We inspect double-shell steel storage tanks for their owners, and nobody can see the air slots under the inner tank.
We need a remotely driven, magnetic-wheeled crawler that stands on the inner tank's wall and takes a camera into those slots.

1. We need 12 a year. The first go straight to site crews, and we expect changes between units. Crews must be able to change worn wheels with hand tools.
2. The gap between the shells is 400 mm. The crawler must pass down it with everything fitted, and be no longer than 600 mm along its travel.
3. The wall is upright carbon steel. We also work on the outside of vessels down to 2 m across. Every wheel must keep its grip there.
4. It must drive and steer in any direction on the wall, at 50 mm/s or more.
5. It must weigh no more than 18 kg and carry 12 kg of hanging cables.
6. The tank's lower edge curves under. The camera must leave the crawler at least 400 mm below the lowest wheel and 100 mm behind the wall's face, heading 50 degrees from plumb toward the tank.
7. The slots are 64 mm wide, and we must see 10.7 m into them. The camera end weighs 0.3 kg. Its cable reel stands up to 16 m of cable away. One way may take six minutes.
8. It must move the camera in and out with at least 60 N. A snagged camera must not pull the crawler off the wall. The operator must know how far in the camera is, and when it is home.
9. On a stop command or loss of power it must stand within 20 mm, also when driving down, and stay there.
10. One person must free it from the steel without tools, with no more than 80 N of hand force.
11. Supply is 24 V DC, 80 W on average. Air at 6 bar is available.
12. It works outdoors, in damp and dust.

The designer's answer:

**What the wall and the slot ask for**

I plan on 14 kg of crawler and 12 kg of cables: 26 × 9.81 = 255 N down the wall. Two drives share it, so each pulls 128 N. On a 25 mm wheel radius that is 3.2 N·m.

The weight also peels the upper wheels. With the crawler's mass taken, on the safe side, at 0.10 m off the wall and the cables at 0.13 m, the moment is 29 N·m. Driving level, over the 262 mm track, it takes 111 N from the upper pair. Climbing, over the 78 mm wheelbase, it takes 372 N of that pair's 710 N.

Skid steering adds side slip. With 355 N on each wheel, friction of 0.5 and wheels 39 mm fore and aft, it is 4 × 355 × 0.5 × 0.039 = 28 N·m, or 2.6 N·m more per drive. The cables hang 0.28 m behind the wheels' middle, which adds 118 × 0.28 = 33 N·m of yaw when driving level, or 3.2 N·m per drive. Turning under full load is worst at 45 degrees: 0.71 × (3.2 + 3.2) + 2.6 = 7.1 N·m for short spells.

**Main choices**

| Question | Taken | Rejected, and why |
|---|---|---|
| Frame | Two drives joined by a free roll hinge | Rigid frame: on a 2 m shell the outer rims lift 5 mm, which loses most of their pull |
| Motors | Along the travel, raised by a worm stage | At axle height: the housing reaches 27 mm below its axis, so it would sit 2 mm inside the wall |
| Camera | Pushed on a stiff 6 mm tether | A second small crawler: it needs its own drive inside 64 mm and must still drag 10.7 m of cable |
| Tether grip | Two driven rollers | One roller: at friction 0.6 it needs a 133 N nip for 80 N |
| Way round the edge | Fixed curved chute | Folding chute: another actuator, and a joint in the tether's path |

**Wheels that grip and let go**

Each wheel has a 42 × 22 × 24 mm neodymium ring between two 50 mm steel pole discs. A polyurethane band of 51.4 mm carries the load. I estimate 355 N per wheel on clean, thick steel, 1,400 N in all.

A hand lever on each side turns a 4.5 mm eccentric, which pushes a shoe against the wall between the wheels. The shoe travels 8.9 mm; the first 2.5 mm is clearance, so the wheels rise about 6 mm. Even if the full pull lasted to mid-stroke, the lever would need 710 × 4.5 / 57 = 56 N. The spring that draws the shoe back adds a little.

**The travel drives**

A 90 W gearmotor (66:1) drives a 5:1 worm set, then a 46-tooth gear that turns a 34-tooth gear on each axle. The whole ratio is 66 × 5 × 34/46 = 244, so 60 mm/s takes about 5,600 rpm.

| Per drive | Needs | Has |
|---|---|---|
| Climbing | 3.2 N·m | 5 N·m rated |
| Turning under load | 7.1 N·m | 9.5 N·m peak |
| Worm wheel at peak | 12.9 N·m | 25 N·m |
| Gearmotor shaft at peak | 2.6 N·m before losses | 4 N·m |
| Brake, at the motor | 3.2 / 244 = 0.013 N·m | 0.1 N·m |

Worm thrust at peak is 12.9 / 0.0159 = 810 N, taken by two angular contact bearings. If one wheel takes the whole peak, its gear sees 559 N, about 190 MPa at the tooth root. These gears are case hardened.

The hinge rolls 20 degrees toward the wall and 10 away. That lays the wheels flat on shells from 1.3 m across when it drives along them. It cannot follow the twist on a slanting course: at 45 degrees on a 2 m shell, one wheel of each drive lifts 39 × 131 / 1,000 = 5 mm. Two rubber buffers level the drives off the wall.

**Pushing ten metres of tether**

The third motor module is the same as the travel modules. It drives through a 1:1 mitre head, a 20-tooth pinion and a 64-tooth gear. A belt links the two rollers. The 64-tooth gear stands 13 mm out of its housing and the pinion 5 mm, where they would catch fingers and grit, so an acetal guard covers both. At 180 deg/s and 13 mm effective radius the tether runs at 41 mm/s. A push of 80 N needs 1.04 N·m; the drive gives 2 N·m rated.

Each idler is pressed by a 16 mm cylinder at 2 bar (40 N) and a spring (28 N). Grip is 2 × 68 × 0.6 = 82 N. Sealed regulators hold that limit whatever the supply, so the tyres slip before the crawler is pulled off. Without air, the springs keep 34 N.

The chute bends the tether to 330 mm radius, a surface strain of 3/330 = 0.9 %. A pole ring on one idler measures travel. An inductive switch in the dock reports the camera home.

**Making twelve a year**

No piece justifies a mould or die, and changes must stay cheap to make, so nearly everything we make comes from bar, plate and block.

| Pieces | Material | Process and what it asks |
|---|---|---|
| Housings, heads, gear cases, hinge, link box, feed base | Aluminium 6061-T6 | Milled; rounded pocket corners |
| Box lid, end covers, floor, straps | Aluminium 6061-T6 | Laser cut flat |
| Chute plates, saddle | Aluminium 5052-H32 | Laser cut; one bend at most, or rolled |
| Top brackets, rear plates | Stainless 304 | Laser cut; one bend at most |
| Axles, pins, stays, roller shafts | Stainless 303 | Turned |
| Worm and output shafts | 42CrMo4 | Turned, then milled |
| Travel gears | 16MnCr5 | Hobbed, case hardened, ground bores or journals |
| Feed gear | Aluminium 7075-T6 | Hobbed |
| Pole discs | S235, nickel plated | Turned, broached |
| Wheel bands, roller tyres | Polyurethane (TPU) | Turned from extruded stock |
| Tether guide, gear guard, liner, dock | Acetal | Milled or laser cut |

Bought: gearmotors, worm sets, magnets, bearings, seals, couplings, belt, cylinders, regulators, sockets and cameras.

**Cables, air and the stop**

The umbilical lies in a saddle at the rear, so its weight stays off the sockets, and plugs into a link box. Two jumpers run from there to the drives. Four 6 mm air lines enter the feed base through a membrane plate.

The stop loop holds two relays in series. When either drops, a 4.7 ohm resistor loads the drives' rail, so motors overhauled on the way down cannot keep their own brakes open.

**Building and servicing it**

Motor modules and wheel sets are built separately. Each worm head gets its output shaft and is clamped between a wheel set and a hinge half; then the worm is screwed in and the motor module bolted on. The hinge pin joins the two drives; link box, rear plates and saddle follow. The feed unit gets its gear guard, is closed by a floor that carries both pinch units, then hung on the front. The tether is threaded through before the camera is screwed on.

To change a wheel, take out four M4 screws, lift off the outer plate and slide the wheel from its axle.

**Check against the brief**

| Need | Verdict |
|---|---|
| 1. Twelve a year, wheels by hand tools | Met: no moulds or dies; hex keys do |
| 2. 400 mm gap, 600 mm length | Met when lowered on a line, as the chute keeps it off the wall: about 316 mm deep, chute included; 507 mm long |
| 3. Grip on 2 m shells | Wheels lie flat along the vessel, from 1.3 m. **Missed** on slanting courses, where one wheel of each drive lifts about 5 mm. The hinge needs a second pivot across the travel, free by 131 / 1,000 = 0.13 rad each way, and a link that holds feed unit and saddle at the mean tilt of the two drives. Both then share the peeling in a climb, 372 / 2 = 186 N of each upper wheel's 355 N; the link's room and weight are still to be checked. Pull to be tested, also on paint and rust |
| 4. 50 mm/s, any direction | Speed met: 60 mm/s. Free travel **missed** with the chute fitted |
| 5. 18 kg, plus 12 kg of cables | 14 kg estimated, perhaps 16 kg; to be weighed. Climbing with the cables is within rated torque and leaves an estimated 338 N on the upper wheels |
| 6. Camera's exit | Met: 477 mm below the lowest wheel, 127 mm behind the wall, 50 degrees |
| 7. 10.7 m in six minutes | Time met: 4.4 minutes. The 30 m tether leaves 18.6 m to the reel, so 2.6 m are spare for the way from dock to slot, still to be measured; with all of it out, 13.3 m take 5.4 minutes. The 11 mm camera fits the 64 mm slot. Pushing the full distance to be tested |
| 8. 60 N, safe snag, position | 82 N at the rollers with friction 0.6; the chute's drag comes off that. To be tested at the camera, also wet: below friction 60 / 136 = 0.44 it misses, and the regulators must be set higher and the snag worked out again. A snag takes an estimated 135 N of one wheel's 355 N, or 135 / 0.6 = 225 N if the tyres grip at friction 1. Position and home sensing met |
| 9. Stop within 20 mm | About 8 mm estimated, but not shown: 20 mm at 60 mm/s leaves 0.33 s for relays, brakes and run-down, whose times must be added up; to be tested going down. Once stopped, each brake holds 0.1 N·m against 0.013 |
| 10. 80 N by hand | Levers about 60 N estimated. About a tenth of the pull, 140 N in all, is then left, so the crawler must be peeled off one side at a time, at 140 / 2 = 70 N; to be tested. At friction 0.5 that holds 70 N of its 137 N, so it would drop: a line from above must stay hooked on for the whole job, sized to catch it with its cables |
| 11. 24 V, 80 W average | Voltage met. Climbing takes 15 W at the wheels; average draw to be tested. Two drives at their current limit take 115 W |
| 12. Damp and dust | Drives and link box are sealed; a guard covers the feed gears against fingers and grit, with gaps of 0.3 mm. To be tested |

The fixed chute is the main trade-off. It crosses the wall's plane 455 mm below the crawler's middle, so the crawler can work only just above the curved edge. It must be lowered there, and the chute must come off for work higher up. Is level travel along the edge enough for the buyer? If not, the chute must fold, at the cost of an actuator and a joint in the tether's path. The lifter shoes clear the wall by only 2.5 mm, so taller weld beads will stop it. The eccentric needs more throw for them, 0.5 mm per millimetre at 710 × 0.5 / 57 = 6 N more on the lever, and a larger bearing: between the present one and the pin's bush only (20 − 9) / 2 − 4.5 = 1 mm of metal is left. Past 25 − 21.5 = 3.5 mm the gear cases touch as well, and it needs larger wheels too. Driving round a 2 m vessel takes 39² / 2,000 = 0.8 mm off both clearances.

**Still able to drop off the wall**

The line's anchor on the crawler has to be worked out for every heading, and so has the slack it may have: 18 + 12 = 30 kg that drops on to a taut line pulls 2 × 294 = 590 N, and slack adds to that.

The line, the second pivot and the larger throw aren't in the model that follows, nor are larger wheels or a folding chute. The first three hold up its release, and so does the chute until the buyer accepts it as it is or it folds.

design.py (build123d, millimetres) builds the pieces and their assembly, and ends with product, the parts list, where each made piece names the folder of its shop programs. Part 1 of 4:

FILE: design.py
"""Magnetic-wheel tank crawler with a camera feed unit.

Sizes are in the crawler's frame: X along the travel (rear is +X), Y up the wall, Z off the wall, zero on the wall
midway between the four wheels. WALL stands that frame upright. Motor modules have their zero on the flange, on the
motor's axis; turned pieces lie along their own z.
"""

from math import acos, asin, atan2, cos, degrees, hypot, pi, radians, sin, sqrt, tan

from build123d import *


HEIGHT = 656.1  # of the crawler's middle above the tip of the chute
LEAD = 0.4  # lead-in of seats and shaft ends
PLAY = 0.15  # end play of shafts
GRID, GRID_HOLE = 10, 3.4
PITCH = {2.5: 0.45, 3: 0.5, 4: 0.7, 5: 0.8, 6: 1.0}
CLEAR = {2.5: 2.7, 3: 3.4, 4: 4.5, 5: 5.5, 6: 6.6}
CAP_HEAD = {2.5: (4.5, 2), 3: (5.5, 2.5), 4: (7, 3), 5: (8.5, 4), 6: (10, 5)}  # diameter, key
BUTTON_HEAD = {3: (5.7, 1.65, 2), 4: (7.6, 2.2, 2.5)}  # diameter, height, key
LOCK_NUT = {3: (5.5, 2.4, 4), 4: (7, 3.2, 5), 6: (10, 5.2, 7)}  # across flats, hexagon, height
BEARINGS = {6900: (10, 13.8, 22, 6), 6901: (12, 15.8, 24, 6), 6804: (20, 23.8, 32, 7), 696: (6, 8.9, 15, 5), 685: (5, 6.9, 11, 5)}  # bore, inner ring, outside, width
E_CLIPS = {6: (12, 0.7), 8: (16, 1), 9: (18.5, 1.1)}  # DIN 6799, by groove: outside, thickness
SHAFT, COLLAR, BOSS_D, SEAT, SHOULDER, BEARING_W = 10, 13, 13.8, 22, 19, 6  # all 6900 seats
HUB_BORE, HUB_D, KEY = 12, 20, 4  # keyed seats of the travel drives
DOWEL, DOWEL_SLIP, DOWEL_L, DOWEL_HOLE, PRESS = 3, 3.02, 10, 5.8, 0.02
CORD, CORD_DEPTH, CORD_W, CORD_LAND, LID_LAND = 1.5, 1.15, 2.1, 1, 0.2  # O-rings under lids
THIN_CORD, THIN_DEPTH, THIN_W = 1.0, 0.75, 1.3  # O-rings in round faces and the gear cases

# Motor module
MODULE_W, MODULE_L, MODULE_LOW, MODULE_TOP = 42, 164, -27, 33
HALF = MODULE_W / 2
LID_T, END_T = 4, 4
FLANGE_T, FLANGE_PITCH, REGISTER, REGISTER_L = 8, 17.5, 34, 2
REBATE_Y, REBATE_Z, REBATE_R = 12.5, 13.6, 1.5  # corner rebates for the flange screws
MOTOR_D, MOTOR_FRONT, MOTOR_END, MOTOR_TAIL, MOTOR_BORE = 32, 7, 115, 143, 33
MOTOR_PILOT, MOTOR_SHAFT, MOTOR_PCD = 16, 6, 26  # 32 mm gearhead face, four M3
BAY, BAY_W, BAY_FLOOR, LEAD_SLOT = (17, 152), 26.6, 19, (130, 152)  # board bay
BOARD_X, BOARD_W, BOARD_Z, BOARD_T = (18, 126), 26, 22, 1.6
BOARD_SCREWS = [(x, y) for x in (22, 108) for y in (-9, 9)]
BUS_PLUG, SENSOR_PLUG, PORT_PLUG, THERMAL_PAD = (80, 7), (74, -7.5), (42.5, 8.5), (87, 102.5)  # on the board
LID_SCREWS = [(x, y) for x in (24, 140) for y in (-18, 18)]
END_SCREWS = [(-16, 25), (16, 25), (-7.5, -21.5), (7.5, -21.5)]
FOOT_SCREWS = [(x, y) for x in (20, 138) for y in (-8, 8)]
PORT_X, FLEX_D, RELIEF = 148, 3.5, (28, 130, 18, 7.5)  # port for a small socket, its lead, and the pocket in the underside
BLOCK_X, BLOCK_H, BLOCK_ROOM = 80, 25, (32, 24, 21)  # connector block
BLOCK_SCREWS = [(BLOCK_X, -18), (BLOCK_X, 18)]
SOCKET_Y, SMALL_SOCKET_Y, SOCKET_Z, SOCKET_D, SMALL_SOCKET_D, PLUG_L = 6, -8.5, 50, 12, 7, 42
SMALL_NOSE, SMALL_PLUG_L, ELBOW_Z, ELBOW_L = 4, 24, 12.5, 18  # plugs of the small sockets

# Worm head
DRIVE_Y, OUT_Z, WORM_Z = 51, 34, 59
HEAD_FRONT, FLANGE_X, HEAD_LOW, HEAD_TOP = -27, 45, 11, 80
WORM_STARTS, WORM_LEAD, WORM_D, WORM_L, WORM_MODULE, WORM_TEETH = 4, 20, 18, 20, 1.5, 20  # a catalogue worm set
WORM_FLANK, WORM_ROOT_W, WORM_SPAN, WORM_PIN, WORM_SHIM, WORM_WHEEL_D, WORM_WHEEL_W = 21, 1.2, 16, 13, 0.5, 35.3, 10
CAVITY, CAP_D, CAP_T, CAP_SPIGOT, CAP_NOSE = 36, 40, 3, 9, (30, 6)
TIE_SCREWS = [(x, OUT_Z + z) for x in (-21, 21) for z in (-10, 10)]
CLOCK_X = 23  # dowels beside the caps' pilots keep both wheel sets in one plane
NOSE_L, NOSE_W, NOSE_Z, NOSE_BOLT_X = 24, 50, (42, 78), -40
NOSE_SCREWS = [(y, z) for y in (-16.5, 16.5) for z in (53.5, 65)]
COUPLING_IN = (16, 7, 4)  # Oldham coupling: diameter, hub, disc
COUPLING_OUT = (23, 7, 4)  # with square bores
COUPLING_ROOM = 0.4  # end room of a 16 mm coupling between the shoulders of its shafts
COUPLING_X, COUPLING_Y, TONGUE, FLAT_IN, FLAT_OUT = -2.5, 64.5, (5, 1.8), 2, 3.98

# Wheel set
WHEEL_D, WHEEL_W, AXLE_X, WHEEL_Y = 50, 40, 39, 111
AXLE_Z = WHEEL_D / 2
AXLES = [(-AXLE_X, AXLE_Z), (AXLE_X, AXLE_Z)]
RIM_W, TREAD_D = 7, 51.4  # the magnet squeezes the tread by 0.5 with about 360 N; a wheel is changed when it is worn to 50.6
POLE_D, POLE_W, MAGNET_D, MAGNET_BORE = 42.1, 8, 42, 22
CENTRE_TEETH, AXLE_TEETH, GEAR_W, GEAR_Y, BACKLASH = 46, 34, 8, 91, 0.1  # module 1
AXLE_HUB, AXLE_KEY, OUTPUT_KEY, GEAR_HOLES = 4.5, 14, 20, (6, 28, 9)  # hub and key lengths; holes in the centre gear: number, circle, size
AXLE_SEAL, MITRE_SEAL, WHEEL_SHIM, HUB_CAP = (16, 24, 3), (10, 17, 3), 1, (24, 1.5)  # lip seals: shaft, outside, width
NECK_Y, CASE_Y, COVER_Y, COVER_T, OUTER_Y, OUTER_T = DRIVE_Y + HALF, 82, 100, 10, 152, 8
CASE_WALL, GEAR_ROOM, CASE_LAND = 2.5, 1, 0.3
CASE_SCREWS = [(-28.3, 48.2), (28.3, 48.2), (-21, 8.7), (21, 8.7)]
CASE_DOWELS = [(-34, 47.3), (34, 47.3)]
SET_SCREWS = [(-15, 43), (15, 43), (-9.5, 13.5), (9.5, 13.5)]
INNER_DOWELS, OUTER_DOWELS = [(0, 13), (0, 51)], [(0, 13), (0, 35)]

# Lifter: a ball bearing on an eccentric pushes a shoe against the wall
CAM_Y, CAM_Z, CAM_THROW, CAM_ANGLE, CAM_PIN, CAM_BUSH = 118.1, 63, 4.5, 80, 8, (9, 8)  # bush: outside, length
CAM_SEAT, CAM_SHOULDER, CAM_HUB, CAM_ROOM = 7.2, (23, 0.6), (18, 9.6), 42
CAM_PIN_SEAT = (CAM_PIN + 0.03, 7.8)  # the end that is pressed into the tower: diameter, length
TOWER_WALL_Y, TOWER_Y, TOWER_W, TOWER_SIDE, TOWER_TOP, RIB_TOP, BLOCK_LOW = 118, 126, 64, 70, 86, 49, 7
LEVER_Y, LEVER_D, LEVER_R, LEVER_LEG, LEVER_BEND, LEVER_ROOT, GUSSET = 130.6, 8, 57, 45, 12, 6.5, (19, 32, 2)
STOP_X, STOP_D = 27, 5
DETENT_RISE, DETENT_BALL, DETENT_L, DETENT_STROKE = 2.7, 3.5, 14, 1  # the lever snaps over a ball on to each stop
FOOT_Y, FOOT_D, FOOT_GAP, SHOE_EDGE, SHOE = 124.5, 12, 2.5, 1.2, (40, 117, 144, 4)  # shoe: length, from, to, thickness
FOOT_ROD_Y, FOOT_ROD_D, FOOT_HEAD, FOOT_HEAD_Z, FOOT_SEAT_Z, FOOT_SPRING = 138.5, 7, (10, 3), 46, 18, (10, 1.1, 36)  # spring: outside, wire, free
SHOE_TOP = FOOT_GAP + SHOE[3]
FOOT_TOP = CAM_Z + CAM_THROW * sin(radians(CAM_ANGLE)) - BEARINGS[6804][2] / 2
FOOT_STROKE = 2 * CAM_THROW * sin(radians(CAM_ANGLE))

# Roll hinge, bridge, spine and top brackets
HINGE_Z, ROLL, PIN_D, BUSH_D, KNUCKLE_L, KNUCKLE_R, KNUCKLE_BACK, KNUCKLE_LOW = 87, (-20, 10), 10, 12, 34, 13, 9, 63
ARM_Y, ARM_T, ARM_W = DRIVE_Y - HALF, 8, 54
FORK_GAP = KNUCKLE_L + 2.3
KNUCKLE_SCREWS, KNUCKLE_DOWELS = [(-7, -1), (7, -1)], [(-13.5, -1), (13.5, -1)]
ROLL_STOP_R, ROLL_STOP_L = 14, (12, 16)
BUFFER_X, BUFFER_R, BUFFER_SEAT, BUFFER = -11, 10, 5, (10, 0, 18.3)  # buffer: outside, bore, fitted length
ROLL_STOP_Y = [(KNUCKLE_BACK + (ROLL_STOP_R + 1.9) * sin(radians(abs(a)))) / cos(radians(a)) for a in ROLL]
BRIDGE_X, BRIDGE_Y, BRIDGE_Z, BRIDGE_T = (-55, 63), (-20, 10), 114, 8
BRIDGE_SCREWS = [(x, y) for x in (-22.5, 22.5) for y in (-14, 4)]
BRIDGE_ROWS, BRIDGE_HOLE = (-16, 6), 2.5
POST_X, POST_SCREWS, PILLAR = (-51, -37), [(-44, -11), (-44, 1)], (54, -13)
SPINE_X, SPINE_Y, SPINE_Z = 46, (-28, -6), (63, 75)
SPINE_SCREWS = [(-22.5, 69), (-11.5, 69)]
BRACKET_T, BRACKET_X, BRACKET_Y = 3, (-20, 35, 45), (31, 96, 109)
BRACKET_ROWS, BRACKET_COLUMNS = (-8.5, 8.5), {1: (0, 10), -1: (-10, 0)}
STAY_D, STAY_X, STAY_END, STAY_SCREW_Y, STAY_TIP = 8, {1: -12, -1: 9}, 76, 71, {1: 8, -1: 23}
SPARE_SCREWS, BRACKET_WINDOW = {1: [(0, 73), (10, 73)], -1: [(17, 73)]}, {1: (15, 25, 69, 83), -1: (22, 27, 68, 78)}

# Link box, rear plates, saddle and inclinometer
BOX_X, BOX_Y, BOX_Z, BOX_LID = (99, 202), (74, 113), (32, 124), 3
BOX_ROOM, BOX_FLOOR, LINK_BOARD_Y = (104, 197, 42, 119), 77, 83
BOX_LID_SCREWS = [(x, z) for x in (103.5, 197.5) for z in (38, 119.5)]
BOX_FEET = [(120, 94), (180, 94)]
LINK_BOARD, LINK_SCREWS = (112, 172, 50, 111), [(x, z) for x in (117, 167) for z in (55, 106)]
LINK_PLUGS = [(155, 106), (155, 97), (146, 60)]  # to the drives and the umbilical
BOX_SOCKETS, UMBILICAL, BOX_VENT = [(93, 108), (102, 88)], (96, 62), (88, 56)
PLATE_T, SHEET_T, SHEET_R = 3, 2, 2
REAR_X = FLANGE_X + MODULE_L + END_T
REAR_SCREWS = [(y - DRIVE_Y, z + WORM_Z) for y, z in END_SCREWS]
SHELF_Z, SHELF_W, REAR_Y = 26, 25, (-74, 12)
CROSS_X, SADDLE_X, SADDLE_PLATE_T = 223, 238, 4
SADDLE_BOLTS = [(-14, 85), (34, 85), (-33, 56), (-40, 67)]
SADDLE_Z, SADDLE_R, SADDLE_T, SADDLE_L, SADDLE_NOTCHES, SADDLE_NOTCH = 128, 30, 3, 84, (17, 70), 12
TAB_X, TAB_Y, SENSOR, SENSOR_Z = (177, 209), -112, 32, 38
TAB_SCREWS = [(186, 60), (200, 60)]

# Feed unit
BASE_X, BASE_Y, BASE_Z, BASE_WALL, BASE_ROOF, BASE_EDGE, FLOOR_T = (-172, -66), (-195, 78), (23, 80), 3, 3.5, 3, 3
BASE_END, BASE_BLANKS = 6, [(-148, 36), (-148, 57)]
MOUNT_BOSS, STRAP_BOSS = 9, 8  # thicken the side walls inward for the threads
BASE_SOCKETS, DRAINS, DRAIN_D = [(-112, 46), (-140, 46)], [(-152, 27), (-87, 27)], 5  # in the lower end wall
FLOOR_SCREWS = [(x, y) for x in (-166, -72) for y in (-189, 72)] + [(-167, -66), (-71, -50)]
MOUNT_X, MOUNT_Y, MOUNT_Z, TONGUE_Y = -53, (-76, 66), (32, 78), 7
MOUNT_SCREWS = [(-60, 52), (-60, 70), (50, 42), (50, 70)]
AIR_PORT, FEED_SOCKET, GLAND_D, AIR_THREAD = (-119, 52), (-91, 52), 20, 25
AIR_D, AIR_PITCH, AIR_LINES = 6, 7.6, {"long": (-25, 102), "short": (18, 74)}  # lean, straight length
HOUSING_X, HOUSING_FOOT, FEED_COVER_T, HOUSING_TOP, DECK_Z, INLET_Z = (-160, -113), -166, 8, 140, 113, 98
HOUSING_Y, DECK_Y, INLET_Y = 76, 19, 45
TETHER_X, TETHER_Z, TETHER_D, GUIDE_D = -140, 104, 6, 7
TETHER_Y = (-134, 70)  # its straight run through the rollers; the rest of it is listed with the cables
ROLLER_Y, ROLLER_D, ROLLER_W, ROLLER_HUB, ROLLER_GROOVE, NIP = (-18, -128), 30, 12, 20, 1.8, 16  # the tyres are squeezed 0.2 by the tether
ROLLER_Z, IDLER_Z = TETHER_Z + NIP, TETHER_Z - NIP
ROOM_X, ROOM_Y, ROOM_Z, GEAR_BAY_X = -152, (-146, 0), (85, 136), -126
FEED_TEETH, PINION_TEETH, FEED_GEAR_X, PINION = 64, 20, -123, (22, 107)
PULLEY_D, PULLEY_X, BELT_W, BELT_T = 24.6, -134, 6, 1.2  # T5, 16 teeth
FEED_MOTOR = (-84, -32, 107)
MITRE_TEETH, MITRE_FACE, MITRE_MOUNT, MITRE_PIN = 16, 3.5, 16.5, 13  # module 1
MITRE_CAP_D, MITRE_CAP_T, MITRE_CAP_PCD = 36, 5, 29
INPUT_GAP = 4  # between the input shaft's bearings
MITRE_FEET = [(FEED_MOTOR[0] + x, -6) for x in (-15, 10)]
COVER_SCREWS = [(60, 89), (8, 87), (-73, 89), (-156, 90), (-156, 131)]
COVER_DOWELS, MESH_DOWEL = [(40, 89), (-189, 112)], (22, 90.5)
HOUSING_BLANKS, FOOT_BLANK, COVER_BLANK = [(-32, 128), (-91, 128), (-141, 130)], (56, 85), (-109, 40)
DECK_SCREWS, HOUSING_FEET = [(-160, 70), (-119, 70)], [(-150, 25), (-154, -168), (-124, -168)]
STRAPS, STRAP_W, STRAP_T = [(-56, 64), (-164, 64)], 14, 5
STRAP_RISE = (-21, 54)
GUIDE_ROLLERS, GUIDE_ROLLER_D, GUIDE_ROLLER_H, GUIDE_PIN_L = [(TETHER_X - 14, 58), (TETHER_X + 14, 58)], 17, 12, 10
VIAL, VIAL_D, VIAL_L = (-145, 28), 8, 18
GUIDE_Y, GUIDE_SCREWS = (-112, -34), [(-98, 95), (-48, 95)]
GUARD_X, GUARD_Y, GUARD_T, GUARD_WALL, GUARD_GAP, GUARD_SCREWS = -136, (-58, 14), 3, 2.5, 0.3, [(-119, -53), (-131, 8)]  # over the feed gears
CYLINDER_W, CYLINDER_H, ROD_D, PINCH_STROKE, PINCH_SPARE, PINCH_SPRING = 29, 23.5, 8, 4, 1, (12, 1.4, 19.5)  # 16 mm bore; the spare stroke lets the tether stop the piston
CYLINDER_PORTS, AIR_X, AIR_ELBOW = (7, 19), 20, 11  # swivel elbows: heights, distance from the rod, length
REGULATOR_Y, REGULATOR_L, REGULATOR_FEET = 39, 38, [(7, -10), (7, 10)]  # in each cylinder's closing line
YOKE_Z, YOKE_W, YOKE_L, YOKE_GAP, IDLER_PIN, WINDOW_L = (62, 94), 21, 22, 15.2, 5, 33

# Chute
CHUTE_GAP, CHUTE_T, CHUTE_ARC_Y, CHUTE_R, CHUTE_ANGLE, CHUTE_TIP = 15, 2, -280, 330, 50, 170
CHUTE_OUT, CHUTE_IN, CHUTE_NOSE, CHUTE_TAPER, CHUTE_FLANGE, EAR_Y = 21, -44, -2, 110, 26, -246
CHUTE_ARC = CHUTE_R * radians(CHUTE_ANGLE)
CHUTE_ROLLER_D, CHUTE_ROLLER_OFF, SLEEVE_D = 16, 10, 6
CHUTE_ROLLERS, CHUTE_SPACERS = (42, 78, 110, 160, 195, 230, 275), ((132, 16), (250, 16), (150, -36), (330, -36))
KNURLED_SPACERS = ((22, -36), (346, 15))
LINER_S, LINER_OFF, LINER_BOLTS = (-62, 296), (-3.6, -16), (-40, 100, 250)
DOCK_S, DOCK_L, DOCK_OFF, DOCK_BOLTS = 300, 136, (-22, 10), ((10, -14), (76, -14))
DOCK_SEAT, DOCK_WAY, DOCK_MOUTH, DOCK_FUNNEL, HOME_Z, HOME_L, HOME_GAP = 42, 8, 1.1, 2.8, 50, 18, 0.6
ROOT_L, ROOT_BUSH, ROOT_FLANGE, ROOT_SCREWS, ROOT_BOLTS = 20, 8.5, (11, 2), (89, 126), ((-208, 70), (-208, 114), (-208, 135))
WIPER = (12, 4)
FLANGE_SCREWS = [(-118, 98), (-118, 128)]
CAMERA_D, CAMERA_L, CAMERA_TAIL, CAMERA_REACH = 11, 44, 6, 10700
TETHER_L = 30000  # the reach, the way through feed unit and chute, and the lead-in down the riser from the reel
COLLAR_TIP, COLLAR_CONE, COLLAR_L, TETHER_PLUG_L = 6.8, 6, 13, 14  # the tail cone leads the camera back into its dock
AIM_Y, AIM_Z, AIM_W, AIM_BOLTS = (-244, -218), 151, 22, ((-238, 133), (-224, 133))

WALL = Pos(0, 0, HEIGHT) * Rot(90, 0, 0)
WAYS = {"+X": (1, 0, 0), "-X": (-1, 0, 0), "+Y": (0, 1, 0), "-Y": (0, -1, 0), "+Z": (0, 0, 1), "-Z": (0, 0, -1)}
ABOVE, BELOW = (Align.CENTER, Align.CENTER, Align.MIN), (Align.CENTER, Align.CENTER, Align.MAX)
CENTRE = [(0, 0)]


# ---------------------------------------------------------------- sketches and features


def at(way, x=0, y=0, z=0, spin=0):
    """A place whose z axis points that way."""
    return Plane((x, y, z), x_dir=(0, 1, 0) if way[1] == "X" else (1, 0, 0), z_dir=WAYS[way]).location * Rot(0, 0, spin)


def spots(way, level, points, spin=0):
    """Places on the face that looks that way; points are (y, z), (x, z) or (x, y)."""
    k = "XYZ".index(way[1])
    return [at(way, *p[:k], level, *p[k:], spin=spin) for p in points]


def ring_of(count, pcd, first=45, centre=(0, 0)):
    turns = [radians(first + 360 * k / count) for k in range(count)]
    return [(centre[0] + pcd / 2 * cos(a), centre[1] + pcd / 2 * sin(a)) for a in turns]


def outline(*corners):
    """A polygon; a corner (u, v, r) is rounded."""
    area = sum(a[0] * b[1] - b[0] * a[1] for a, b in zip(corners, corners[1:] + corners[:1]))
    with BuildSketch(mode=Mode.PRIVATE) as sketch:
        Polygon(*[c[:2] for c in corners][:: 1 if area > 0 else -1], align=None)
        for u, v, r in (c for c in corners if len(c) > 2 and c[2]):
            fillet(sketch.vertices().sort_by_distance((u, v, 0))[0], r)
    return sketch.sketch


def rect(u0, u1, v0, v1, r=0):
    return outline((u0, v0, r), (u1, v0, r), (u1, v1, r), (u0, v1, r))


def discs(d, points=CENTRE):
    with BuildSketch(mode=Mode.PRIVATE) as sketch:
        with Locations(*points):
            Circle(d / 2)
    return sketch.sketch


def hull(*circles):
    """The face inside a band drawn round circles (u, v, r), listed anticlockwise."""
    pairs = list(zip(circles, circles[1:] + circles[:1]))
    normals = [atan2(b[1] - a[1], b[0] - a[0]) - acos((a[2] - b[2]) / hypot(b[0] - a[0], b[1] - a[1])) for a, b in pairs]
    on = lambda c, t: (c[0] + c[2] * cos(t), c[1] + c[2] * sin(t))
    with BuildSketch(mode=Mode.PRIVATE) as sketch:
        with BuildLine():
            for (a, b), t, onward in zip(pairs, normals, normals[1:] + normals[:1]):
                Line(on(a, t), on(b, t))
                ThreePointArc(on(b, t), on(b, t + (onward - t) % (2 * pi) / 2), on(b, onward))
        make_face()
    return sketch.sketch


def slot(a, b, width):
    return hull((*a, width / 2), (*b, width / 2))


def pad(sketch, axis, a, b, mode=Mode.ADD):
    """Extrudes a sketch from a to b along X, Y or Z."""
    plane = {"X": Plane.YZ.offset(a), "Y": Plane.XZ.offset(-a), "Z": Plane.XY.offset(a)}[axis]
    extrude(plane * sketch, amount=abs(b - a), dir=WAYS[("+" if b > a else "-") + axis], mode=mode)


def pocket(sketch, axis, a, b):
    pad(sketch, axis, a, b, Mode.SUBTRACT)


def holes(way, level, points, d, depth, lead=0):
    """Holes into the face that looks that way, with a 90 degree lead-in."""
    with Locations(*spots(way, level, points)):
        Cylinder(d / 2, depth, align=BELOW, mode=Mode.SUBTRACT)
        if lead:
            Cone(d / 2, d / 2 + lead, lead, align=BELOW, mode=Mode.SUBTRACT)


def tapped(way, level, points, size, depth):
    """Blind threads, drilled two and a half pitches deeper."""
    holes(way, level, points, size, depth)
    holes(way, level, points, round(size - PITCH[size], 2), depth + 2.5 * PITCH[size])


def threaded(way, level, points, size, depth, pitch=None):
    """Threads through a wall; coarse, unless a pitch is given."""
    holes(way, level, points, size, depth)


def reamed(way, level, points, d, depth, lead=0):
    """H7 holes."""
    holes(way, level, points, d, depth, lead)


def counterbored(way, level, points, size, depth, sunk):
    holes(way, level, points, CLEAR[size], depth)
    holes(way, level, points, CAP_HEAD[size][0] + 0.5, sunk)


def countersunk(way, level, points, size, depth):
    holes(way, level, points, CLEAR[size], depth, lead=(2.24 * size - CLEAR[size]) / 2)


def bearing_seat(way, level, points, through):
    reamed(way, level, points, SEAT, BEARING_W, LEAD)
    holes(way, level, points, SHOULDER, through)


def drill_point(level, small, large, height):
    with Locations((0, 0, level)):
        Cone(small / 2, large / 2, height, align=ABOVE, mode=Mode.SUBTRACT)


def ring_recess(way, level, points, d):
    """Takes the O-ring round a spigot."""
    holes(way, level, points, d + 2 * THIN_CORD + 0.4, THIN_DEPTH)


def register(way, level, points):
    """Takes a motor module's spigot and its O-ring."""
    reamed(way, level, points, REGISTER, REGISTER_L + 0.2)
    ring_recess(way, level, points, REGISTER)


def dowel_holes(way, level, points, d):
    reamed(way, level, points, d, DOWEL_HOLE, 0.3)


def turned(outside, inside=(), lead=LEAD):
    """Revolves steps (diameter, length) that rise from z = 0; outer corners get a lead-in, but not those of a groove."""
    def side(steps):
        points, z = [], 0
        for d, length in steps:
            points += [(d / 2, z), (d / 2, z + length)]
            z += length
        return points

    loop = side(outside) + side(inside or [(0, sum(length for _, length in outside))])[::-1]
    points, n = [], len(loop)
    for k, p in enumerate(loop):
        before, after = Vector(loop[k - 1]) - Vector(p), Vector(loop[(k + 1) % n]) - Vector(p)
        beyond = [Vector(loop[(k + j) % n]) - Vector(loop[(k + j + 1) % n]) for j in (-2, 1)]
        groove = any(abs(b.X) < 1e-6 and b.length <= 2 and a.X < 0 and loop[(k + j) % n][0] >= p[0]
                     for a, b, j in zip((before, after), beyond, (-3, 3))) and k < 2 * len(outside)
        if lead and p[0] > 0 and after.cross(before).Z > 0 and min(before.length, after.length) > 2 * lead and not groove:
            points += [tuple(Vector(p) + v.normalized() * lead)[:2] for v in (before, after)]
        else:
            points.append(p)
    revolve(Plane.XZ * outline(*points), Axis.Z)


def keyseat(shaft, key, start, length):
    """DIN 6885 seat on the +X side of a shaft."""
    pocket(slot((0, start + key / 2), (0, start + length - key / 2), key), "X", key_floor(shaft, key), shaft)


def key_floor(shaft, key):
    return shaft / 2 - 0.6 * key


def key_top(shaft, key):
    return shaft / 2 + 0.4 * key + 0.2


def keyway(shaft, key, end, start=0):
    pocket(rect(0, key_top(shaft, key), -key / 2, key / 2), "Z", start, end)


def flat(height, start, end):
    pocket(rect(height, 12, -12, 12), "Z", start, end)


def square_end(start, end):
    """Four flats, for the bore of a 23 mm coupling."""
    pocket(discs(2 * SHAFT).cut(rect(-FLAT_OUT, FLAT_OUT, -FLAT_OUT, FLAT_OUT)).faces()[0], "Z", start, end)


def gear_face(teeth, module=1.0, backlash=BACKLASH):
    """Involute teeth of 20 degrees, with a tooth on +X."""
    pressure, pitch = radians(20), module * teeth / 2
    base, root, tip = pitch * cos(pressure), pitch - 1.25 * module, pitch + module
    involute = lambda a: tan(a) - a
    half = lambda r: (pi / 2 - backlash / (2 * pitch) * teeth) / teeth + involute(pressure) - involute(acos(min(base / r, 1)))
    low = max(base, root)
    radii = (low, (low + tip) / 2, tip)
    edges = []
    for k in range(teeth):
        on = lambda r, s, k=k: (r * cos(2 * pi * k / teeth + s * half(r)), r * sin(2 * pi * k / teeth + s * half(r)))
        edges += [Edge.make_three_point_arc(*[on(r, s) for r in radii]) for s in (-1, 1)]
        edges += [Edge.make_line(on(root, s), on(low, s)) for s in (-1, 1) if low > root]
        edges += [Edge.make_line(on(tip, -1), on(tip, 1)), Edge.make_line(on(root, 1), on(root, -1, k + 1))]
    face = Face(Wire(edges))
    return face if face.normal_at().Z > 0 else -face


def in_mesh(spin, teeth, toward, mate_teeth):
    """The spin at which a gear that lies in the direction toward (x, y) meshes with this one."""
    angle = degrees(atan2(toward[1], toward[0]))
    return angle + 180 - (0.5 - (angle - spin) * teeth / 360) * 360 / mate_teeth


def on_chute(s, off=0.0):
    """The point (y, z) that lies s along the tether from the start of its bend, and off to the outside."""
    a = min(max(s, 0), CHUTE_ARC) / CHUTE_R
    run = s - a * CHUTE_R
    return (CHUTE_ARC_Y - (CHUTE_R + off) * sin(a) - run * cos(a), TETHER_Z - CHUTE_R + (CHUTE_R + off) * cos(a) - run * sin(a))


def chute_edge(start, end, off):
    """Line, arc and line along the chute."""
    Line(on_chute(start, off), on_chute(0, off))
    ThreePointArc(*[on_chute(CHUTE_ARC * f, off) for f in (0, 0.5, 1)])
    Line(on_chute(CHUTE_ARC, off), on_chute(end, off))


# ---------------------------------------------------------------- motor module

FLANGE_TOP = [(-FLANGE_PITCH, FLANGE_PITCH), (FLANGE_PITCH, FLANGE_PITCH)]
FLANGE_LOW = [(-FLANGE_PITCH, -FLANGE_PITCH), (FLANGE_PITCH, -FLANGE_PITCH)]
LID_TOP = MODULE_TOP + LID_T


def bay(grow=0.0):
    return rect(BAY[0] - grow, BAY[1] + grow, -BAY_W / 2 - grow, BAY_W / 2 + grow, 4.5 + grow)


def block_room(grow=0.0):
    return rect(BLOCK_X - BLOCK_ROOM[0] / 2 - grow, BLOCK_X + BLOCK_ROOM[0] / 2 + grow, -BLOCK_ROOM[1] / 2 - grow, BLOCK_ROOM[1] / 2 + grow, 4.5 + grow)


def cord_groove(room, land, width=CORD_W):
    """The face of an O-ring's groove that runs round a room."""
    return room(land + width).cut(room(land)).faces()[0]


def make_motor_housing():
    with BuildPart() as part:
        pad(rect(0, MODULE_L, -HALF, HALF), "Z", MODULE_LOW, MODULE_TOP)
        pad(discs(REGISTER - 0.04), "X", 0, -REGISTER_L)
        chamfer(part.edges().filter_by(GeomType.CIRCLE).sort_by(Axis.X)[0], LEAD)
        for s in (-1, 1):
            pocket(outline((FLANGE_T, s * REBATE_Y, REBATE_R), (MODULE_L, s * REBATE_Y), (MODULE_L, s * HALF), (FLANGE_T, s * HALF)), "Z", MODULE_LOW, -REBATE_Z)
        holes("+X", MODULE_L, CENTRE, MOTOR_BORE, MODULE_L - MOTOR_FRONT)
        ring_recess("+X", MODULE_L, CENTRE, MOTOR_BORE)
        reamed("-X", -REGISTER_L, CENTRE, MOTOR_PILOT, MOTOR_FRONT + REGISTER_L)
        counterbored("-X", -REGISTER_L, ring_of(4, MOTOR_PCD), 3, MOTOR_FRONT + REGISTER_L, 3.5)
        tapped("-X", 0, FLANGE_TOP, 4, 9.5)
        holes("-X", 0, FLANGE_LOW, CLEAR[4], FLANGE_T)
        pocket(bay(), "Z", MODULE_TOP, BOARD_Z)
        pocket(rect(BOARD_SCREWS[0][0] + 5, BOARD_SCREWS[2][0] - 5, -BAY_W / 2, BAY_W / 2, 4.5), "Z", BOARD_Z, BAY_FLOOR)
        pocket(rect(BOARD_SCREWS[2][0] + 5, BAY[1], -BAY_W / 2, BAY_W / 2, 4.5), "Z", BOARD_Z, BAY_FLOOR)
        pocket(rect(*LEAD_SLOT, -8, 8, 4.5), "Z", BAY_FLOOR, 13)
        tapped("+Z", BOARD_Z, BOARD_SCREWS, 2.5, 4.4)
        tapped("+Z", MODULE_TOP, LID_SCREWS + BLOCK_SCREWS, 3, 7.5)
        tapped("+X", MODULE_L, END_SCREWS, 4, 9)
        tapped("-Z", MODULE_LOW, FOOT_SCREWS, 4, 8)
        pocket(rect(*RELIEF[:2], -RELIEF[2] / 2, RELIEF[2] / 2, 8.5), "Z", MODULE_LOW, MODULE_LOW + RELIEF[3])
        threaded("-Z", MODULE_LOW, [(PORT_X, 0)], SMALL_SOCKET_D, 11, 0.5)
    return part.part


def make_motor_lid():
    with BuildPart() as part:
        pad(rect(0, MODULE_L, -HALF, HALF, 1), "Z", MODULE_TOP, LID_TOP)
        pocket(block_room(-1), "Z", MODULE_TOP, LID_TOP)
        pocket(cord_groove(bay, LID_LAND), "Z", MODULE_TOP, MODULE_TOP + CORD_DEPTH)
        holes("-Z", MODULE_TOP, LID_SCREWS + BLOCK_SCREWS, CLEAR[3], LID_T)
    return part.part


def make_end_cover():
    with BuildPart() as part:
        side = [(REBATE_Y, MODULE_LOW, 1), (REBATE_Y, -REBATE_Z, 2), (HALF, -REBATE_Z, 1), (HALF, LID_TOP, 1)]
        pad(outline(*side, *[(-y, z, r) for y, z, r in side[::-1]]), "X", MODULE_L, MODULE_L + END_T)
        holes("+X", MODULE_L + END_T, END_SCREWS, CLEAR[4], END_T)
    return part.part


def make_connector_block():
    with BuildPart() as part:
        pad(rect(BLOCK_X - HALF, BLOCK_X + HALF, -HALF, HALF, 2), "Z", LID_TOP, LID_TOP + BLOCK_H)
        chamfer(part.edges().group_by(Axis.Z)[-1], 0.6)
        pocket(block_room(), "Z", LID_TOP, LID_TOP + BLOCK_ROOM[2])
        pocket(cord_groove(block_room, CORD_LAND), "Z", LID_TOP, LID_TOP + CORD_DEPTH)
        holes("-Z", LID_TOP, BLOCK_SCREWS, CLEAR[3], BLOCK_H)
        threaded("+X", BLOCK_X + HALF, [(SOCKET_Y, SOCKET_Z)], SOCKET_D, 10, 1)
        threaded("+X", BLOCK_X + HALF, [(SMALL_SOCKET_Y, SOCKET_Z)], SMALL_SOCKET_D, 10, 0.5)
        threaded("-X", BLOCK_X - HALF, [(0, SOCKET_Z)], 5, 10)
    return part.part


def make_driver_board():
    with BuildPart() as part:
        pad(rect(*BOARD_X, -BOARD_W / 2, BOARD_W / 2, 4), "Z", 0, BOARD_T)
        holes("+Z", BOARD_T, BOARD_SCREWS, CLEAR[2.5], BOARD_T)
    return part.part


def make_thermal_pad():
    """Under the H-bridge."""
    with BuildPart() as part:
        pad(rect(*THERMAL_PAD, -9, 9), "Z", BAY_FLOOR, BOARD_Z)
    return part.part


def make_gearmotor():
    """Gearhead, motor, brake and encoder; z = 0 is the front of the gearhead's pilot."""
    with BuildPart() as part:
        turned([(MOTOR_PILOT - 0.02, 2), (MOTOR_D, MOTOR_END - MOTOR_FRONT), (26, MOTOR_TAIL - MOTOR_END)])
        holes("-Z", 0, CENTRE, MOTOR_SHAFT + 0.06, 11)
        holes("-Z", 10.95, CENTRE, 18.2, 4.1)
        holes("-Z", 2, ring_of(4, MOTOR_PCD), 3, 6)
    return part.part


MOTOR_SHAFT_L = MOTOR_FRONT + 13 - COUPLING_X + COUPLING_IN[1] - 0.2


def make_gearmotor_shaft():
    """With the last planet carrier."""
    with BuildPart() as part:
        turned([(MOTOR_SHAFT, MOTOR_SHAFT_L - 4), (18, 4)])
        flat(FLAT_IN, 0, COUPLING_IN[1] - 0.2)
    return part.part


def make_coupling_hub(size):
    """Oldham hub; z = 0 is the face toward the disc."""
    d, length, _ = size
    with BuildPart() as part:
        pad(discs(d), "Z", -TONGUE[1], length)
        for s in (-1, 1):
            pocket(rect(-d, d, s * TONGUE[0] / 2, s * d), "Z", -TONGUE[1], 0)
        bore = discs(MOTOR_SHAFT + 0.02).intersect(rect(-d, FLAT_IN + 0.01, -d, d)) if size == COUPLING_IN else discs(SHAFT + 0.02).intersect(rect(*[-FLAT_OUT - 0.03, FLAT_OUT + 0.03] * 2))
        pocket(bore.faces()[0], "Z", -TONGUE[1], length)
    return part.part


def make_coupling_disc(size):
    d, _, length = size
    with BuildPart() as part:
        pad(discs(d), "Z", 0, length)
        pocket(rect(-d, d, -TONGUE[0] / 2 - 0.02, TONGUE[0] / 2 + 0.02), "Z", 0, TONGUE[1])
        pocket(rect(-TONGUE[0] / 2 - 0.02, TONGUE[0] / 2 + 0.02, -d, d), "Z", length - TONGUE[1], length)
    return part.part


# ---------------------------------------------------------------- worm head

SHOULDER_X = WORM_SPAN + BEARING_W
WORM_END = FLANGE_X + COUPLING_X - COUPLING_IN[1] - COUPLING_IN[2]
WORM_TIP, WORM_ROOT = WORM_D / 2 + WORM_MODULE, WORM_D / 2 - 1.25 * WORM_MODULE
OUT_SEATS = (ARM_Y, NECK_Y - CAP_SPIGOT - CAP_NOSE[1])
CENTRE_Y = COUPLING_Y + COUPLING_OUT[1] + COUPLING_OUT[2]


def make_worm_head():
    with BuildPart() as part:
        pad(outline((HEAD_FRONT, HEAD_LOW, 6), (-HEAD_FRONT, HEAD_LOW, 6), (-HEAD_FRONT, WORM_Z - HALF, 7), (FLANGE_X, WORM_Z - HALF), (FLANGE_X, HEAD_TOP), (HEAD_FRONT, HEAD_TOP)), "Y", -HALF, HALF)
        for s in (-1, 1):
            pocket(outline((FLANGE_X - FLANGE_T, s * REBATE_Y, REBATE_R), (HEAD_FRONT, s * REBATE_Y), (HEAD_FRONT, s * HALF), (FLANGE_X - FLANGE_T, s * HALF)), "Z", HEAD_TOP, WORM_Z + REBATE_Z)
        reamed("+Y", HALF, [(0, OUT_Z)], CAVITY, MODULE_W, 0.8)
        holes("-Y", -HALF, [(0, OUT_Z)], CAVITY, 1, 0.8)
        holes("+Y", HALF, TIE_SCREWS, CLEAR[4], MODULE_W)
        dowel_holes("+Y", HALF, [(CLOCK_X, OUT_Z)], DOWEL - PRESS)
        dowel_holes("-Y", -HALF, [(-CLOCK_X, OUT_Z)], DOWEL - PRESS)
        reamed("-X", HEAD_FRONT, [(0, WORM_Z)], SEAT, SHOULDER_X - HEAD_FRONT)
        ring_recess("-X", HEAD_FRONT, [(0, WORM_Z)], SEAT)
        holes("+X", FLANGE_X, [(0, WORM_Z)], SHOULDER, FLANGE_X - SHOULDER_X)
        register("+X", FLANGE_X, [(0, WORM_Z)])
        holes("+X", FLANGE_X, [(y, WORM_Z + z) for y, z in FLANGE_TOP], CLEAR[4], FLANGE_T)
        tapped("+X", FLANGE_X, [(y, WORM_Z + z) for y, z in FLANGE_LOW], 4, 9.5)
        tapped("-X", HEAD_FRONT, NOSE_SCREWS, 4, 9.5)
        tapped("+Z", HEAD_TOP, [(x, y) for x in (-GRID, 0, GRID) for y in BRACKET_ROWS], 3, 8)
    return part.part


def make_nose_block():
    """Holds the worm's front bearing, and takes the attachment's bolt."""
    front = HEAD_FRONT - NOSE_L
    with BuildPart() as part:
        pad(rect(-NOSE_W / 2, NOSE_W / 2, *NOSE_Z, 2), "X", front, HEAD_FRONT)
        pad(discs(SEAT - 0.04, [(0, WORM_Z)]), "X", HEAD_FRONT, -SHOULDER_X - WORM_SHIM)
        chamfer(part.edges().group_by(Axis.X)[-1], LEAD)
        holes("+X", -SHOULDER_X - WORM_SHIM, [(0, WORM_Z)], SHOULDER - 1, 2)
        counterbored("-X", front, NOSE_SCREWS, 4, NOSE_L, 7)
        counterbored("+Z", NOSE_Z[1], [(NOSE_BOLT_X, 0)], 6, NOSE_Z[1] - NOSE_Z[0], 5)
    return part.part


CAP_BODY = [(CAVITY - 0.03, 3), (CAVITY - 2.4, 2), (CAVITY - 0.03, CAP_SPIGOT - 5)]  # with the groove of an O-ring


def make_bearing_cap():
    """The step on its flange takes the O-ring toward the gear case."""
    with BuildPart() as part:
        turned([(CAP_D - 2 * THIN_W, THIN_DEPTH), (CAP_D - 0.04, CAP_T - THIN_DEPTH), *CAP_BODY, CAP_NOSE],
               [(25, CAP_T + CAP_SPIGOT - 1), (SHOULDER, 1 + CAP_NOSE[1] - BEARING_W), (SEAT, BEARING_W)])
    return part.part


def make_blind_cap():
    with BuildPart() as part:
        turned([(CAP_D - 0.04, CAP_T), *CAP_BODY], [(0, CAP_T - 1), (SHOULDER, 1), (SEAT, BEARING_W), (25, CAP_SPIGOT - BEARING_W)])
    return part.part


def make_worm():
    """z = 0 is the front end of its shaft; the thread is right-handed, and the hubs bear on the inner rings."""
    flank = (WORM_TIP - WORM_ROOT) * tan(radians(WORM_FLANK))
    turn = lambda along: 2 * pi * along / WORM_LEAD
    start = SHOULDER_X - WORM_L / 2
    edges = []
    for k in range(WORM_STARTS):
        on = lambda r, along: Vector(r * cos(turn(along - WORM_L / 2) + k * 2 * pi / WORM_STARTS), r * sin(turn(along - WORM_L / 2) + k * 2 * pi / WORM_STARTS), start)
        gap, pitch = WORM_ROOT_W / 2, WORM_LEAD / WORM_STARTS
        edges += [Edge.make_three_point_arc(*[on(WORM_ROOT, a) for a in (-gap, 0, gap)]),
                  Edge.make_three_point_arc(*[on(WORM_TIP, a) for a in (gap + flank, pitch / 2, pitch - gap - flank)])]
        edges += [Edge.make_spline([on(WORM_ROOT + (WORM_TIP - WORM_ROOT) * j / 4, root + s * flank * j / 4) for j in range(5)]) for root, s in ((gap, 1), (pitch - gap, -1))]
    with BuildPart() as part:
        pad(discs(BOSS_D), "Z", BEARING_W, BEARING_W + 2 * WORM_SPAN)
        add(Solid.extrude_linear_with_rotation(Face(Wire(edges)), (0, 0, start), (0, 0, WORM_L), 360 * WORM_L / WORM_LEAD))
        holes("-Z", BEARING_W, CENTRE, SHAFT, 2 * WORM_SPAN)
        holes("+X", BOSS_D / 2, [(0, SHOULDER_X + WORM_PIN)], 3, BOSS_D)
    return part.part


def make_worm_shaft():
    end, hub = SHOULDER_X + WORM_END - 0.2, COUPLING_IN[1] - 0.2 + COUPLING_ROOM
    with BuildPart() as part:
        turned([(SHAFT, end - hub), (MOTOR_SHAFT, hub)])
        flat(FLAT_IN, end - hub, end)
        holes("+X", SHAFT / 2, [(0, SHOULDER_X + WORM_PIN)], 3, SHAFT)
    return part.part


WORM_CENTRES, WORM_WHEEL_R = WORM_Z - OUT_Z, WORM_TEETH * WORM_LEAD / WORM_STARTS / (2 * pi)


def worm_wheel_section(z):
    """The teeth z off the wheel's middle: what the worm's thread leaves as the wheel rolls past it."""
    reach, throat = WORM_TIP + 0.3, WORM_CENTRES - WORM_WHEEL_R - WORM_MODULE
    thread = [WORM_ROOT + (reach - WORM_ROOT) * k / 60 for k in range(61)]
    depth = lambda r: WORM_CENTRES - sqrt(r * r - z * z)
    half = lambda r: (WORM_LEAD / WORM_STARTS - WORM_ROOT_W + 2 * BACKLASH) / 2 - (r - WORM_ROOT) * tan(radians(WORM_FLANK))

    def flank(radius, side):
        swept = [asin(w / radius) + (side * half(r) + WORM_LEAD * asin(z / r) / (2 * pi) - w) / WORM_WHEEL_R
                 for r in thread if depth(r) < radius for s in (-1, 1) for w in [s * sqrt(radius ** 2 - depth(r) ** 2)]]
        return radius, max(swept) if side > 0 else min(swept)

    root, tip = depth(reach) + 0.15, min(depth(throat), WORM_WHEEL_D / 2)
    near, far = [[flank(root + (tip - root) * share, side) for share in (0, 0.15, 0.4, 0.7, 1)] for side in (-1, 1)]
    edges = []
    for k in range(WORM_TEETH):
        on = lambda p, k=k: Vector(p[0], 0, z).rotate(Axis.Z, degrees(p[1]) + 360 * (k + 0.5) / WORM_TEETH)
        edges += [Edge.make_spline([on(p) for p in near[::-1]]), Edge.make_line(on(near[0]), on(far[0])), Edge.make_spline([on(p) for p in far]), Edge.make_line(on(far[-1]), on(near[-1], k + 1))]
    return Wire(edges)


def make_worm_wheel():
    """Throated round the worm; z = 0 is the middle of its teeth, with a tooth on +X."""
    face, low, high = WORM_WHEEL_W / 2, OUT_SEATS[0] + BEARING_W + PLAY - DRIVE_Y, OUT_SEATS[1] - PLAY - DRIVE_Y
    with BuildPart() as part:
        add(Solid.make_loft([worm_wheel_section(face * k / 3) for k in range(-3, 4)]))
        revolve(Plane.XZ * outline((0, low), (BOSS_D / 2, low), (HUB_D / 2, low + 1), (HUB_D / 2, face), (BOSS_D / 2, high), (0, high)), Axis.Z)
        holes("+Z", high, CENTRE, HUB_BORE, high - low)
        keyway(HUB_BORE, KEY, high, low)
    return part.part


def make_output_shaft():
    inner, outer = OUT_SEATS
    end = COUPLING_Y + COUPLING_OUT[1] - 0.2
    with BuildPart() as part:
        turned([(SHAFT, BEARING_W + PLAY), (HUB_BORE, outer - inner - BEARING_W - 2 * PLAY), (SHAFT, end - outer + PLAY)])
        keyseat(HUB_BORE, KEY, BEARING_W + 0.5, OUTPUT_KEY)
        square_end(COUPLING_Y - inner, end - inner)
    return part.part


# ---------------------------------------------------------------- wheel set

CENTRE_ROOM, AXLE_ROOM = CENTRE_TEETH / 2 + 1 + GEAR_ROOM, AXLE_TEETH / 2 + 1 + GEAR_ROOM
BLOCK_Y = COVER_Y + COVER_T
AXLE_GEAR_Y, COVER_SEAT_Y = GEAR_Y - AXLE_HUB, BLOCK_Y - AXLE_SEAL[2] - BEARING_W
AXLE_GROOVE = E_CLIPS[9][1] + 0.05
AXLE_Y = AXLE_GEAR_Y - AXLE_GROOVE - 1.5


def case_outline():
    return hull((AXLE_X, AXLE_Z, AXLE_ROOM + CASE_WALL), (0, OUT_Z, CENTRE_ROOM + CASE_WALL), (-AXLE_X, AXLE_Z, AXLE_ROOM + CASE_WALL))


def gear_room(grow=0.0):
    with BuildSketch(mode=Mode.PRIVATE) as sketch:
        add([discs(2 * (CENTRE_ROOM + grow), [(0, OUT_Z)]), discs(2 * (AXLE_ROOM + grow), AXLES)])
        fillet([v for v in sketch.vertices() if abs(v.X) < AXLE_X], 5 - grow)
    return sketch.sketch


def make_gear_case():
    lobes, floor = [(x, z, 5) for x, z in TIE_SCREWS], GEAR_Y - 1
    with BuildPart() as part:
        pad(case_outline(), "Y", CASE_Y, COVER_Y)
        pad(hull(lobes[2], lobes[3], (0, OUT_Z, CAP_D / 2 + 3), lobes[1], lobes[0], (0, OUT_Z, CAP_D / 2 + 3)), "Y", NECK_Y, CASE_Y)
        pocket(gear_room(), "Y", COVER_Y, floor)
        holes("+Y", floor, AXLES, HUB_D + 2, floor - AXLE_Y + 0.4)
        bearing_seat("+Y", floor, [(0, OUT_Z)], floor - NECK_Y)
        holes("-Y", NECK_Y, [(0, OUT_Z)], 25, floor - BEARING_W - 1 - NECK_Y)
        reamed("-Y", NECK_Y, [(0, OUT_Z)], CAP_D, CAP_T, LEAD)
        tapped("-Y", NECK_Y, TIE_SCREWS, 4, 11.5)
        dowel_holes("-Y", NECK_Y, [(CLOCK_X, OUT_Z)], DOWEL_SLIP)
        counterbored("-Y", CASE_Y, CASE_SCREWS, 3, COVER_Y - CASE_Y, 7)
        dowel_holes("+Y", COVER_Y, CASE_DOWELS, DOWEL - PRESS)
    return part.part


def make_case_cover():
    with BuildPart() as part:
        pad(case_outline(), "Y", COVER_Y, BLOCK_Y)
        pocket(cord_groove(gear_room, CASE_LAND, THIN_W), "Y", COVER_Y, COVER_Y + THIN_DEPTH)
        reamed("+Y", BLOCK_Y, AXLES, AXLE_SEAL[1], BLOCK_Y - COVER_SEAT_Y, LEAD)
        holes("+Y", BLOCK_Y, AXLES, AXLE_SEAL[1] - 3, COVER_T)
        bearing_seat("-Y", COVER_Y, [(0, OUT_Z)], BEARING_W + 0.8)
        threaded("+Y", BLOCK_Y, SET_SCREWS, 4, COVER_T)
        threaded("+Y", BLOCK_Y, CASE_SCREWS, 3, COVER_T)
        dowel_holes("+Y", BLOCK_Y, INNER_DOWELS, DOWEL_SLIP)
        dowel_holes("-Y", COVER_Y, CASE_DOWELS, DOWEL_SLIP)
    return part.part


STOP_PINS = [(s * STOP_X, CAM_Z - LEVER_D / 2 - STOP_D / 2) for s in (-1, 1)]
DETENTS = [(s * STOP_X, CAM_Z + DETENT_RISE) for s in (-1, 1)]


def make_lifter_block():
    tower, trough = [(TOWER_W / 2, 30), (TOWER_W / 2, TOWER_SIDE, 3), (19, TOWER_TOP, 3)], CAM_Z - CAM_ROOM / 2
    with BuildPart() as part:
        pad(outline((-15, BLOCK_LOW, 2), (15, BLOCK_LOW, 2), (15, 30), (19, 30), (19, RIB_TOP, 1), (-19, RIB_TOP, 1), (-19, 30), (-15, 30)), "Y", BLOCK_Y, OUTER_Y)
        pad(outline(*tower, *[(-x, *rest) for x, *rest in tower[::-1]]), "Y", BLOCK_Y, TOWER_Y)
        pocket(discs(CAM_ROOM, [(0, CAM_Z)]), "Y", TOWER_WALL_Y, OUTER_Y)
        pocket(discs(WHEEL_D + 3, AXLES), "Y", BLOCK_Y, OUTER_Y)
        holes("+Y", OUTER_Y, SET_SCREWS, CLEAR[4], OUTER_Y - BLOCK_Y)
        dowel_holes("+Y", OUTER_Y, OUTER_DOWELS, DOWEL - PRESS)
        dowel_holes("-Y", BLOCK_Y, INNER_DOWELS, DOWEL - PRESS)
        reamed("-Y", BLOCK_Y, [(0, CAM_Z)], CAM_PIN, TOWER_WALL_Y - BLOCK_Y, 0.3)
        reamed("-Y", BLOCK_Y, STOP_PINS, STOP_D - PRESS, TOWER_Y - BLOCK_Y, 0.3)
        threaded("-Y", BLOCK_Y, DETENTS, 6, TOWER_Y - BLOCK_Y)
        reamed("-Z", BLOCK_LOW, [(0, FOOT_Y)], FOOT_D, trough + 1 - BLOCK_LOW, LEAD)
        holes("-Z", BLOCK_LOW, [(0, FOOT_ROD_Y)], FOOT_ROD_D + 0.5, FOOT_SEAT_Z - BLOCK_LOW)
        holes("+Z", trough + 1, [(0, FOOT_ROD_Y)], FOOT_HEAD[0] + 1, trough + 1 - FOOT_SEAT_Z)
    return part.part


def make_outer_plate():
    top_left, top_right, low_left, low_right = [(x, z, 6) for x, z in SET_SCREWS]
    with BuildPart() as part:
        pad(hull((AXLE_X, AXLE_Z, 15.5), top_right, top_left, (-AXLE_X, AXLE_Z, 15.5), low_left, low_right), "Y", OUTER_Y, OUTER_Y + OUTER_T)
        chamfer(part.edges().group_by(Axis.Y)[-1], 1)
        reamed("-Y", OUTER_Y, AXLES, SEAT, BEARING_W + PLAY, LEAD)
        holes("-Y", OUTER_Y, AXLES, SHOULDER, OUTER_T)
        counterbored("+Y", OUTER_Y + OUTER_T, SET_SCREWS, 4, OUTER_T, 2.5)
        dowel_holes("-Y", OUTER_Y, OUTER_DOWELS, DOWEL_SLIP)
    return part.part

def make_hub_cap():
    """z = 0 is the outer face."""
    with BuildPart() as part:
        turned([HUB_CAP, (SHOULDER - 0.1, 1.2)])
    return part.part


def gear_boss(level, length, d=BOSS_D):
    """Bears on the bearing's inner ring."""
    with Locations((0, 0, level)):
        Cone(d / 2 + length, d / 2, length, align=ABOVE)


CENTRE_FACE = GEAR_Y - CENTRE_Y - 0.2


def make_centre_gear():
    """In one piece with its shaft; z = 0 is the coupling's end."""
    count, circle, size = GEAR_HOLES
    with BuildPart() as part:
        turned([(SHAFT, CENTRE_FACE - 1), (COLLAR, GEAR_W + 2 - PLAY), (SHAFT, BEARING_W + PLAY)])
        pad(gear_face(CENTRE_TEETH), "Z", CENTRE_FACE, CENTRE_FACE + GEAR_W)
        holes("-Z", CENTRE_FACE, ring_of(count, circle, 0), size, GEAR_W)
        square_end(0, COUPLING_OUT[1] - 0.2)
    return part.part


def make_axle_gear():
    length = COVER_SEAT_Y - PLAY - AXLE_GEAR_Y
    with BuildPart() as part:
        pad(discs(HUB_D), "Z", 0, AXLE_HUB)
        pad(gear_face(AXLE_TEETH), "Z", AXLE_HUB, AXLE_HUB + GEAR_W)
        gear_boss(AXLE_HUB + GEAR_W, length - AXLE_HUB - GEAR_W, BEARINGS[6901][1])
        holes("-Z", 0, CENTRE, HUB_BORE, length, LEAD)
        keyway(HUB_BORE, KEY, length)
    return part.part


def make_axle():
    """The lip seal runs on its collar; the wheel slides off its outer end."""
    collar = COVER_SEAT_Y + BEARING_W
    with BuildPart() as part:
        turned([(HUB_BORE, AXLE_GEAR_Y - AXLE_GROOVE - AXLE_Y), (9, AXLE_GROOVE), (HUB_BORE, collar - AXLE_GEAR_Y), (AXLE_SEAL[0], WHEEL_Y - collar),
                (HUB_BORE - 0.03, WHEEL_W), (SHAFT, WHEEL_SHIM + BEARING_W)])
        keyseat(HUB_BORE, KEY, AXLE_GEAR_Y + 0.3 - AXLE_Y, AXLE_KEY)
        keyseat(HUB_BORE, KEY, WHEEL_Y + 2 - AXLE_Y, WHEEL_W - 4)
    return part.part


def make_pole_disc():
    with BuildPart() as part:
        turned([(WHEEL_D, RIM_W), (POLE_D - 0.05, POLE_W - RIM_W)], [(HUB_BORE, POLE_W)])
        keyway(HUB_BORE, KEY, POLE_W)
    return part.part


def make_magnet():
    with BuildPart() as part:
        turned([(MAGNET_D, WHEEL_W - 2 * POLE_W)], [(MAGNET_BORE, WHEEL_W - 2 * POLE_W)])
    return part.part


def make_tread():
    with BuildPart() as part:
        turned([(TREAD_D, WHEEL_W - 2 * RIM_W)], [(POLE_D, WHEEL_W - 2 * RIM_W)], lead=0)
    return part.part


CAM_L = CAM_SEAT + CAM_SHOULDER[1] + CAM_HUB[1]
CAM_PIVOT = {side: (-CAM_THROW * cos(radians(CAM_ANGLE)), side * CAM_THROW * sin(radians(CAM_ANGLE))) for side in (1, -1)}


def make_cam(side):
    """z = 0 is the inner end of the eccentric, on its axis; the lever points to -X."""
    (x, y), hub = CAM_PIVOT[side], CAM_HUB[0]
    with BuildPart() as part:
        turned([(BEARINGS[6804][0] + 0.01, CAM_SEAT), CAM_SHOULDER, (hub + 2 * CAM_THROW + 1, CAM_HUB[1])])
        pocket(discs(2 * hub).cut(discs(hub, [(x, y)])).faces()[0], "Z", CAM_L - CAM_HUB[1], CAM_L)
        reamed("-Z", 0, [(x, y)], CAM_BUSH[0], CAM_L, 0.3)
        holes("+Z", CAM_L, [(x, y)], CAM_BUSH[0], 1, 0.3)
        holes("-X", x - hub / 2, [(y, LEVER_Y - CAM_Y)], LEVER_D + 0.1, hub / 2 - LEVER_ROOT)
    return part.part


def make_cam_a():
    return make_cam(1)


def make_cam_b():
    return make_cam(-1)


CAM_GROOVE_Y = CAM_Y + CAM_L + 0.1


def make_cam_pin():
    """z = 0 is the end in the tower."""
    with BuildPart() as part:
        turned([CAM_PIN_SEAT, (CAM_PIN, CAM_GROOVE_Y - BLOCK_Y - 0.2 - CAM_PIN_SEAT[1]), (6, E_CLIPS[6][1] + 0.05), (CAM_PIN, 1.5)], lead=0.3)
    return part.part


def make_lever():
    with BuildPart() as part:
        with BuildLine() as path:
            FilletPolyline((-LEVER_ROOT, 0), (-LEVER_R, 0), (-LEVER_R, -LEVER_LEG), radius=LEVER_BEND)
        with BuildSketch(Plane.YZ.offset(-LEVER_ROOT)):
            Circle(LEVER_D / 2)
        sweep(path=path.line)
        chamfer(part.edges().filter_by(GeomType.CIRCLE).sort_by(Axis.Y)[0], 0.5)
    return part.part


def make_gusset():
    x, y, (long, high, thick) = LEVER_D / 2 - LEVER_R, -LEVER_D / 2, GUSSET
    with BuildPart() as part:
        pad(outline((x, y, LEVER_BEND - LEVER_D / 2), (x + long, y), (x + long, y - 2), (x + 2, y - high), (x, y - high)), "Z", -thick / 2, thick / 2)
        holes("+Z", thick / 2, [(x + 7, y - 7)], 4, thick)
    return part.part


def make_lifter_foot():
    with BuildPart() as part:
        turned([(FOOT_D - 0.06, FOOT_TOP - SHOE_TOP)])
        tapped("-Z", 0, CENTRE, 4, 7.5)
    return part.part


def make_foot_rod():
    """Draws the shoe back, and keeps it from turning."""
    with BuildPart() as part:
        turned([(FOOT_ROD_D, FOOT_HEAD_Z - SHOE_TOP), FOOT_HEAD], lead=0.3)
        tapped("-Z", 0, CENTRE, 4, 7.5)
    return part.part


SHOE_SCREWS = [(0, FOOT_Y), (0, FOOT_ROD_Y)]


def make_lifter_shoe():
    """Fills the room between the wheels, so that both leave the wall together."""
    with BuildPart() as part:
        pad(rect(-SHOE[0] / 2, SHOE[0] / 2, *SHOE[1:3], 3), "Z", FOOT_GAP, SHOE_TOP)
        chamfer(part.edges().group_by(Axis.Z)[0], SHOE_EDGE)
        countersunk("-Z", FOOT_GAP, SHOE_SCREWS, 4, SHOE[3])
    return part.part
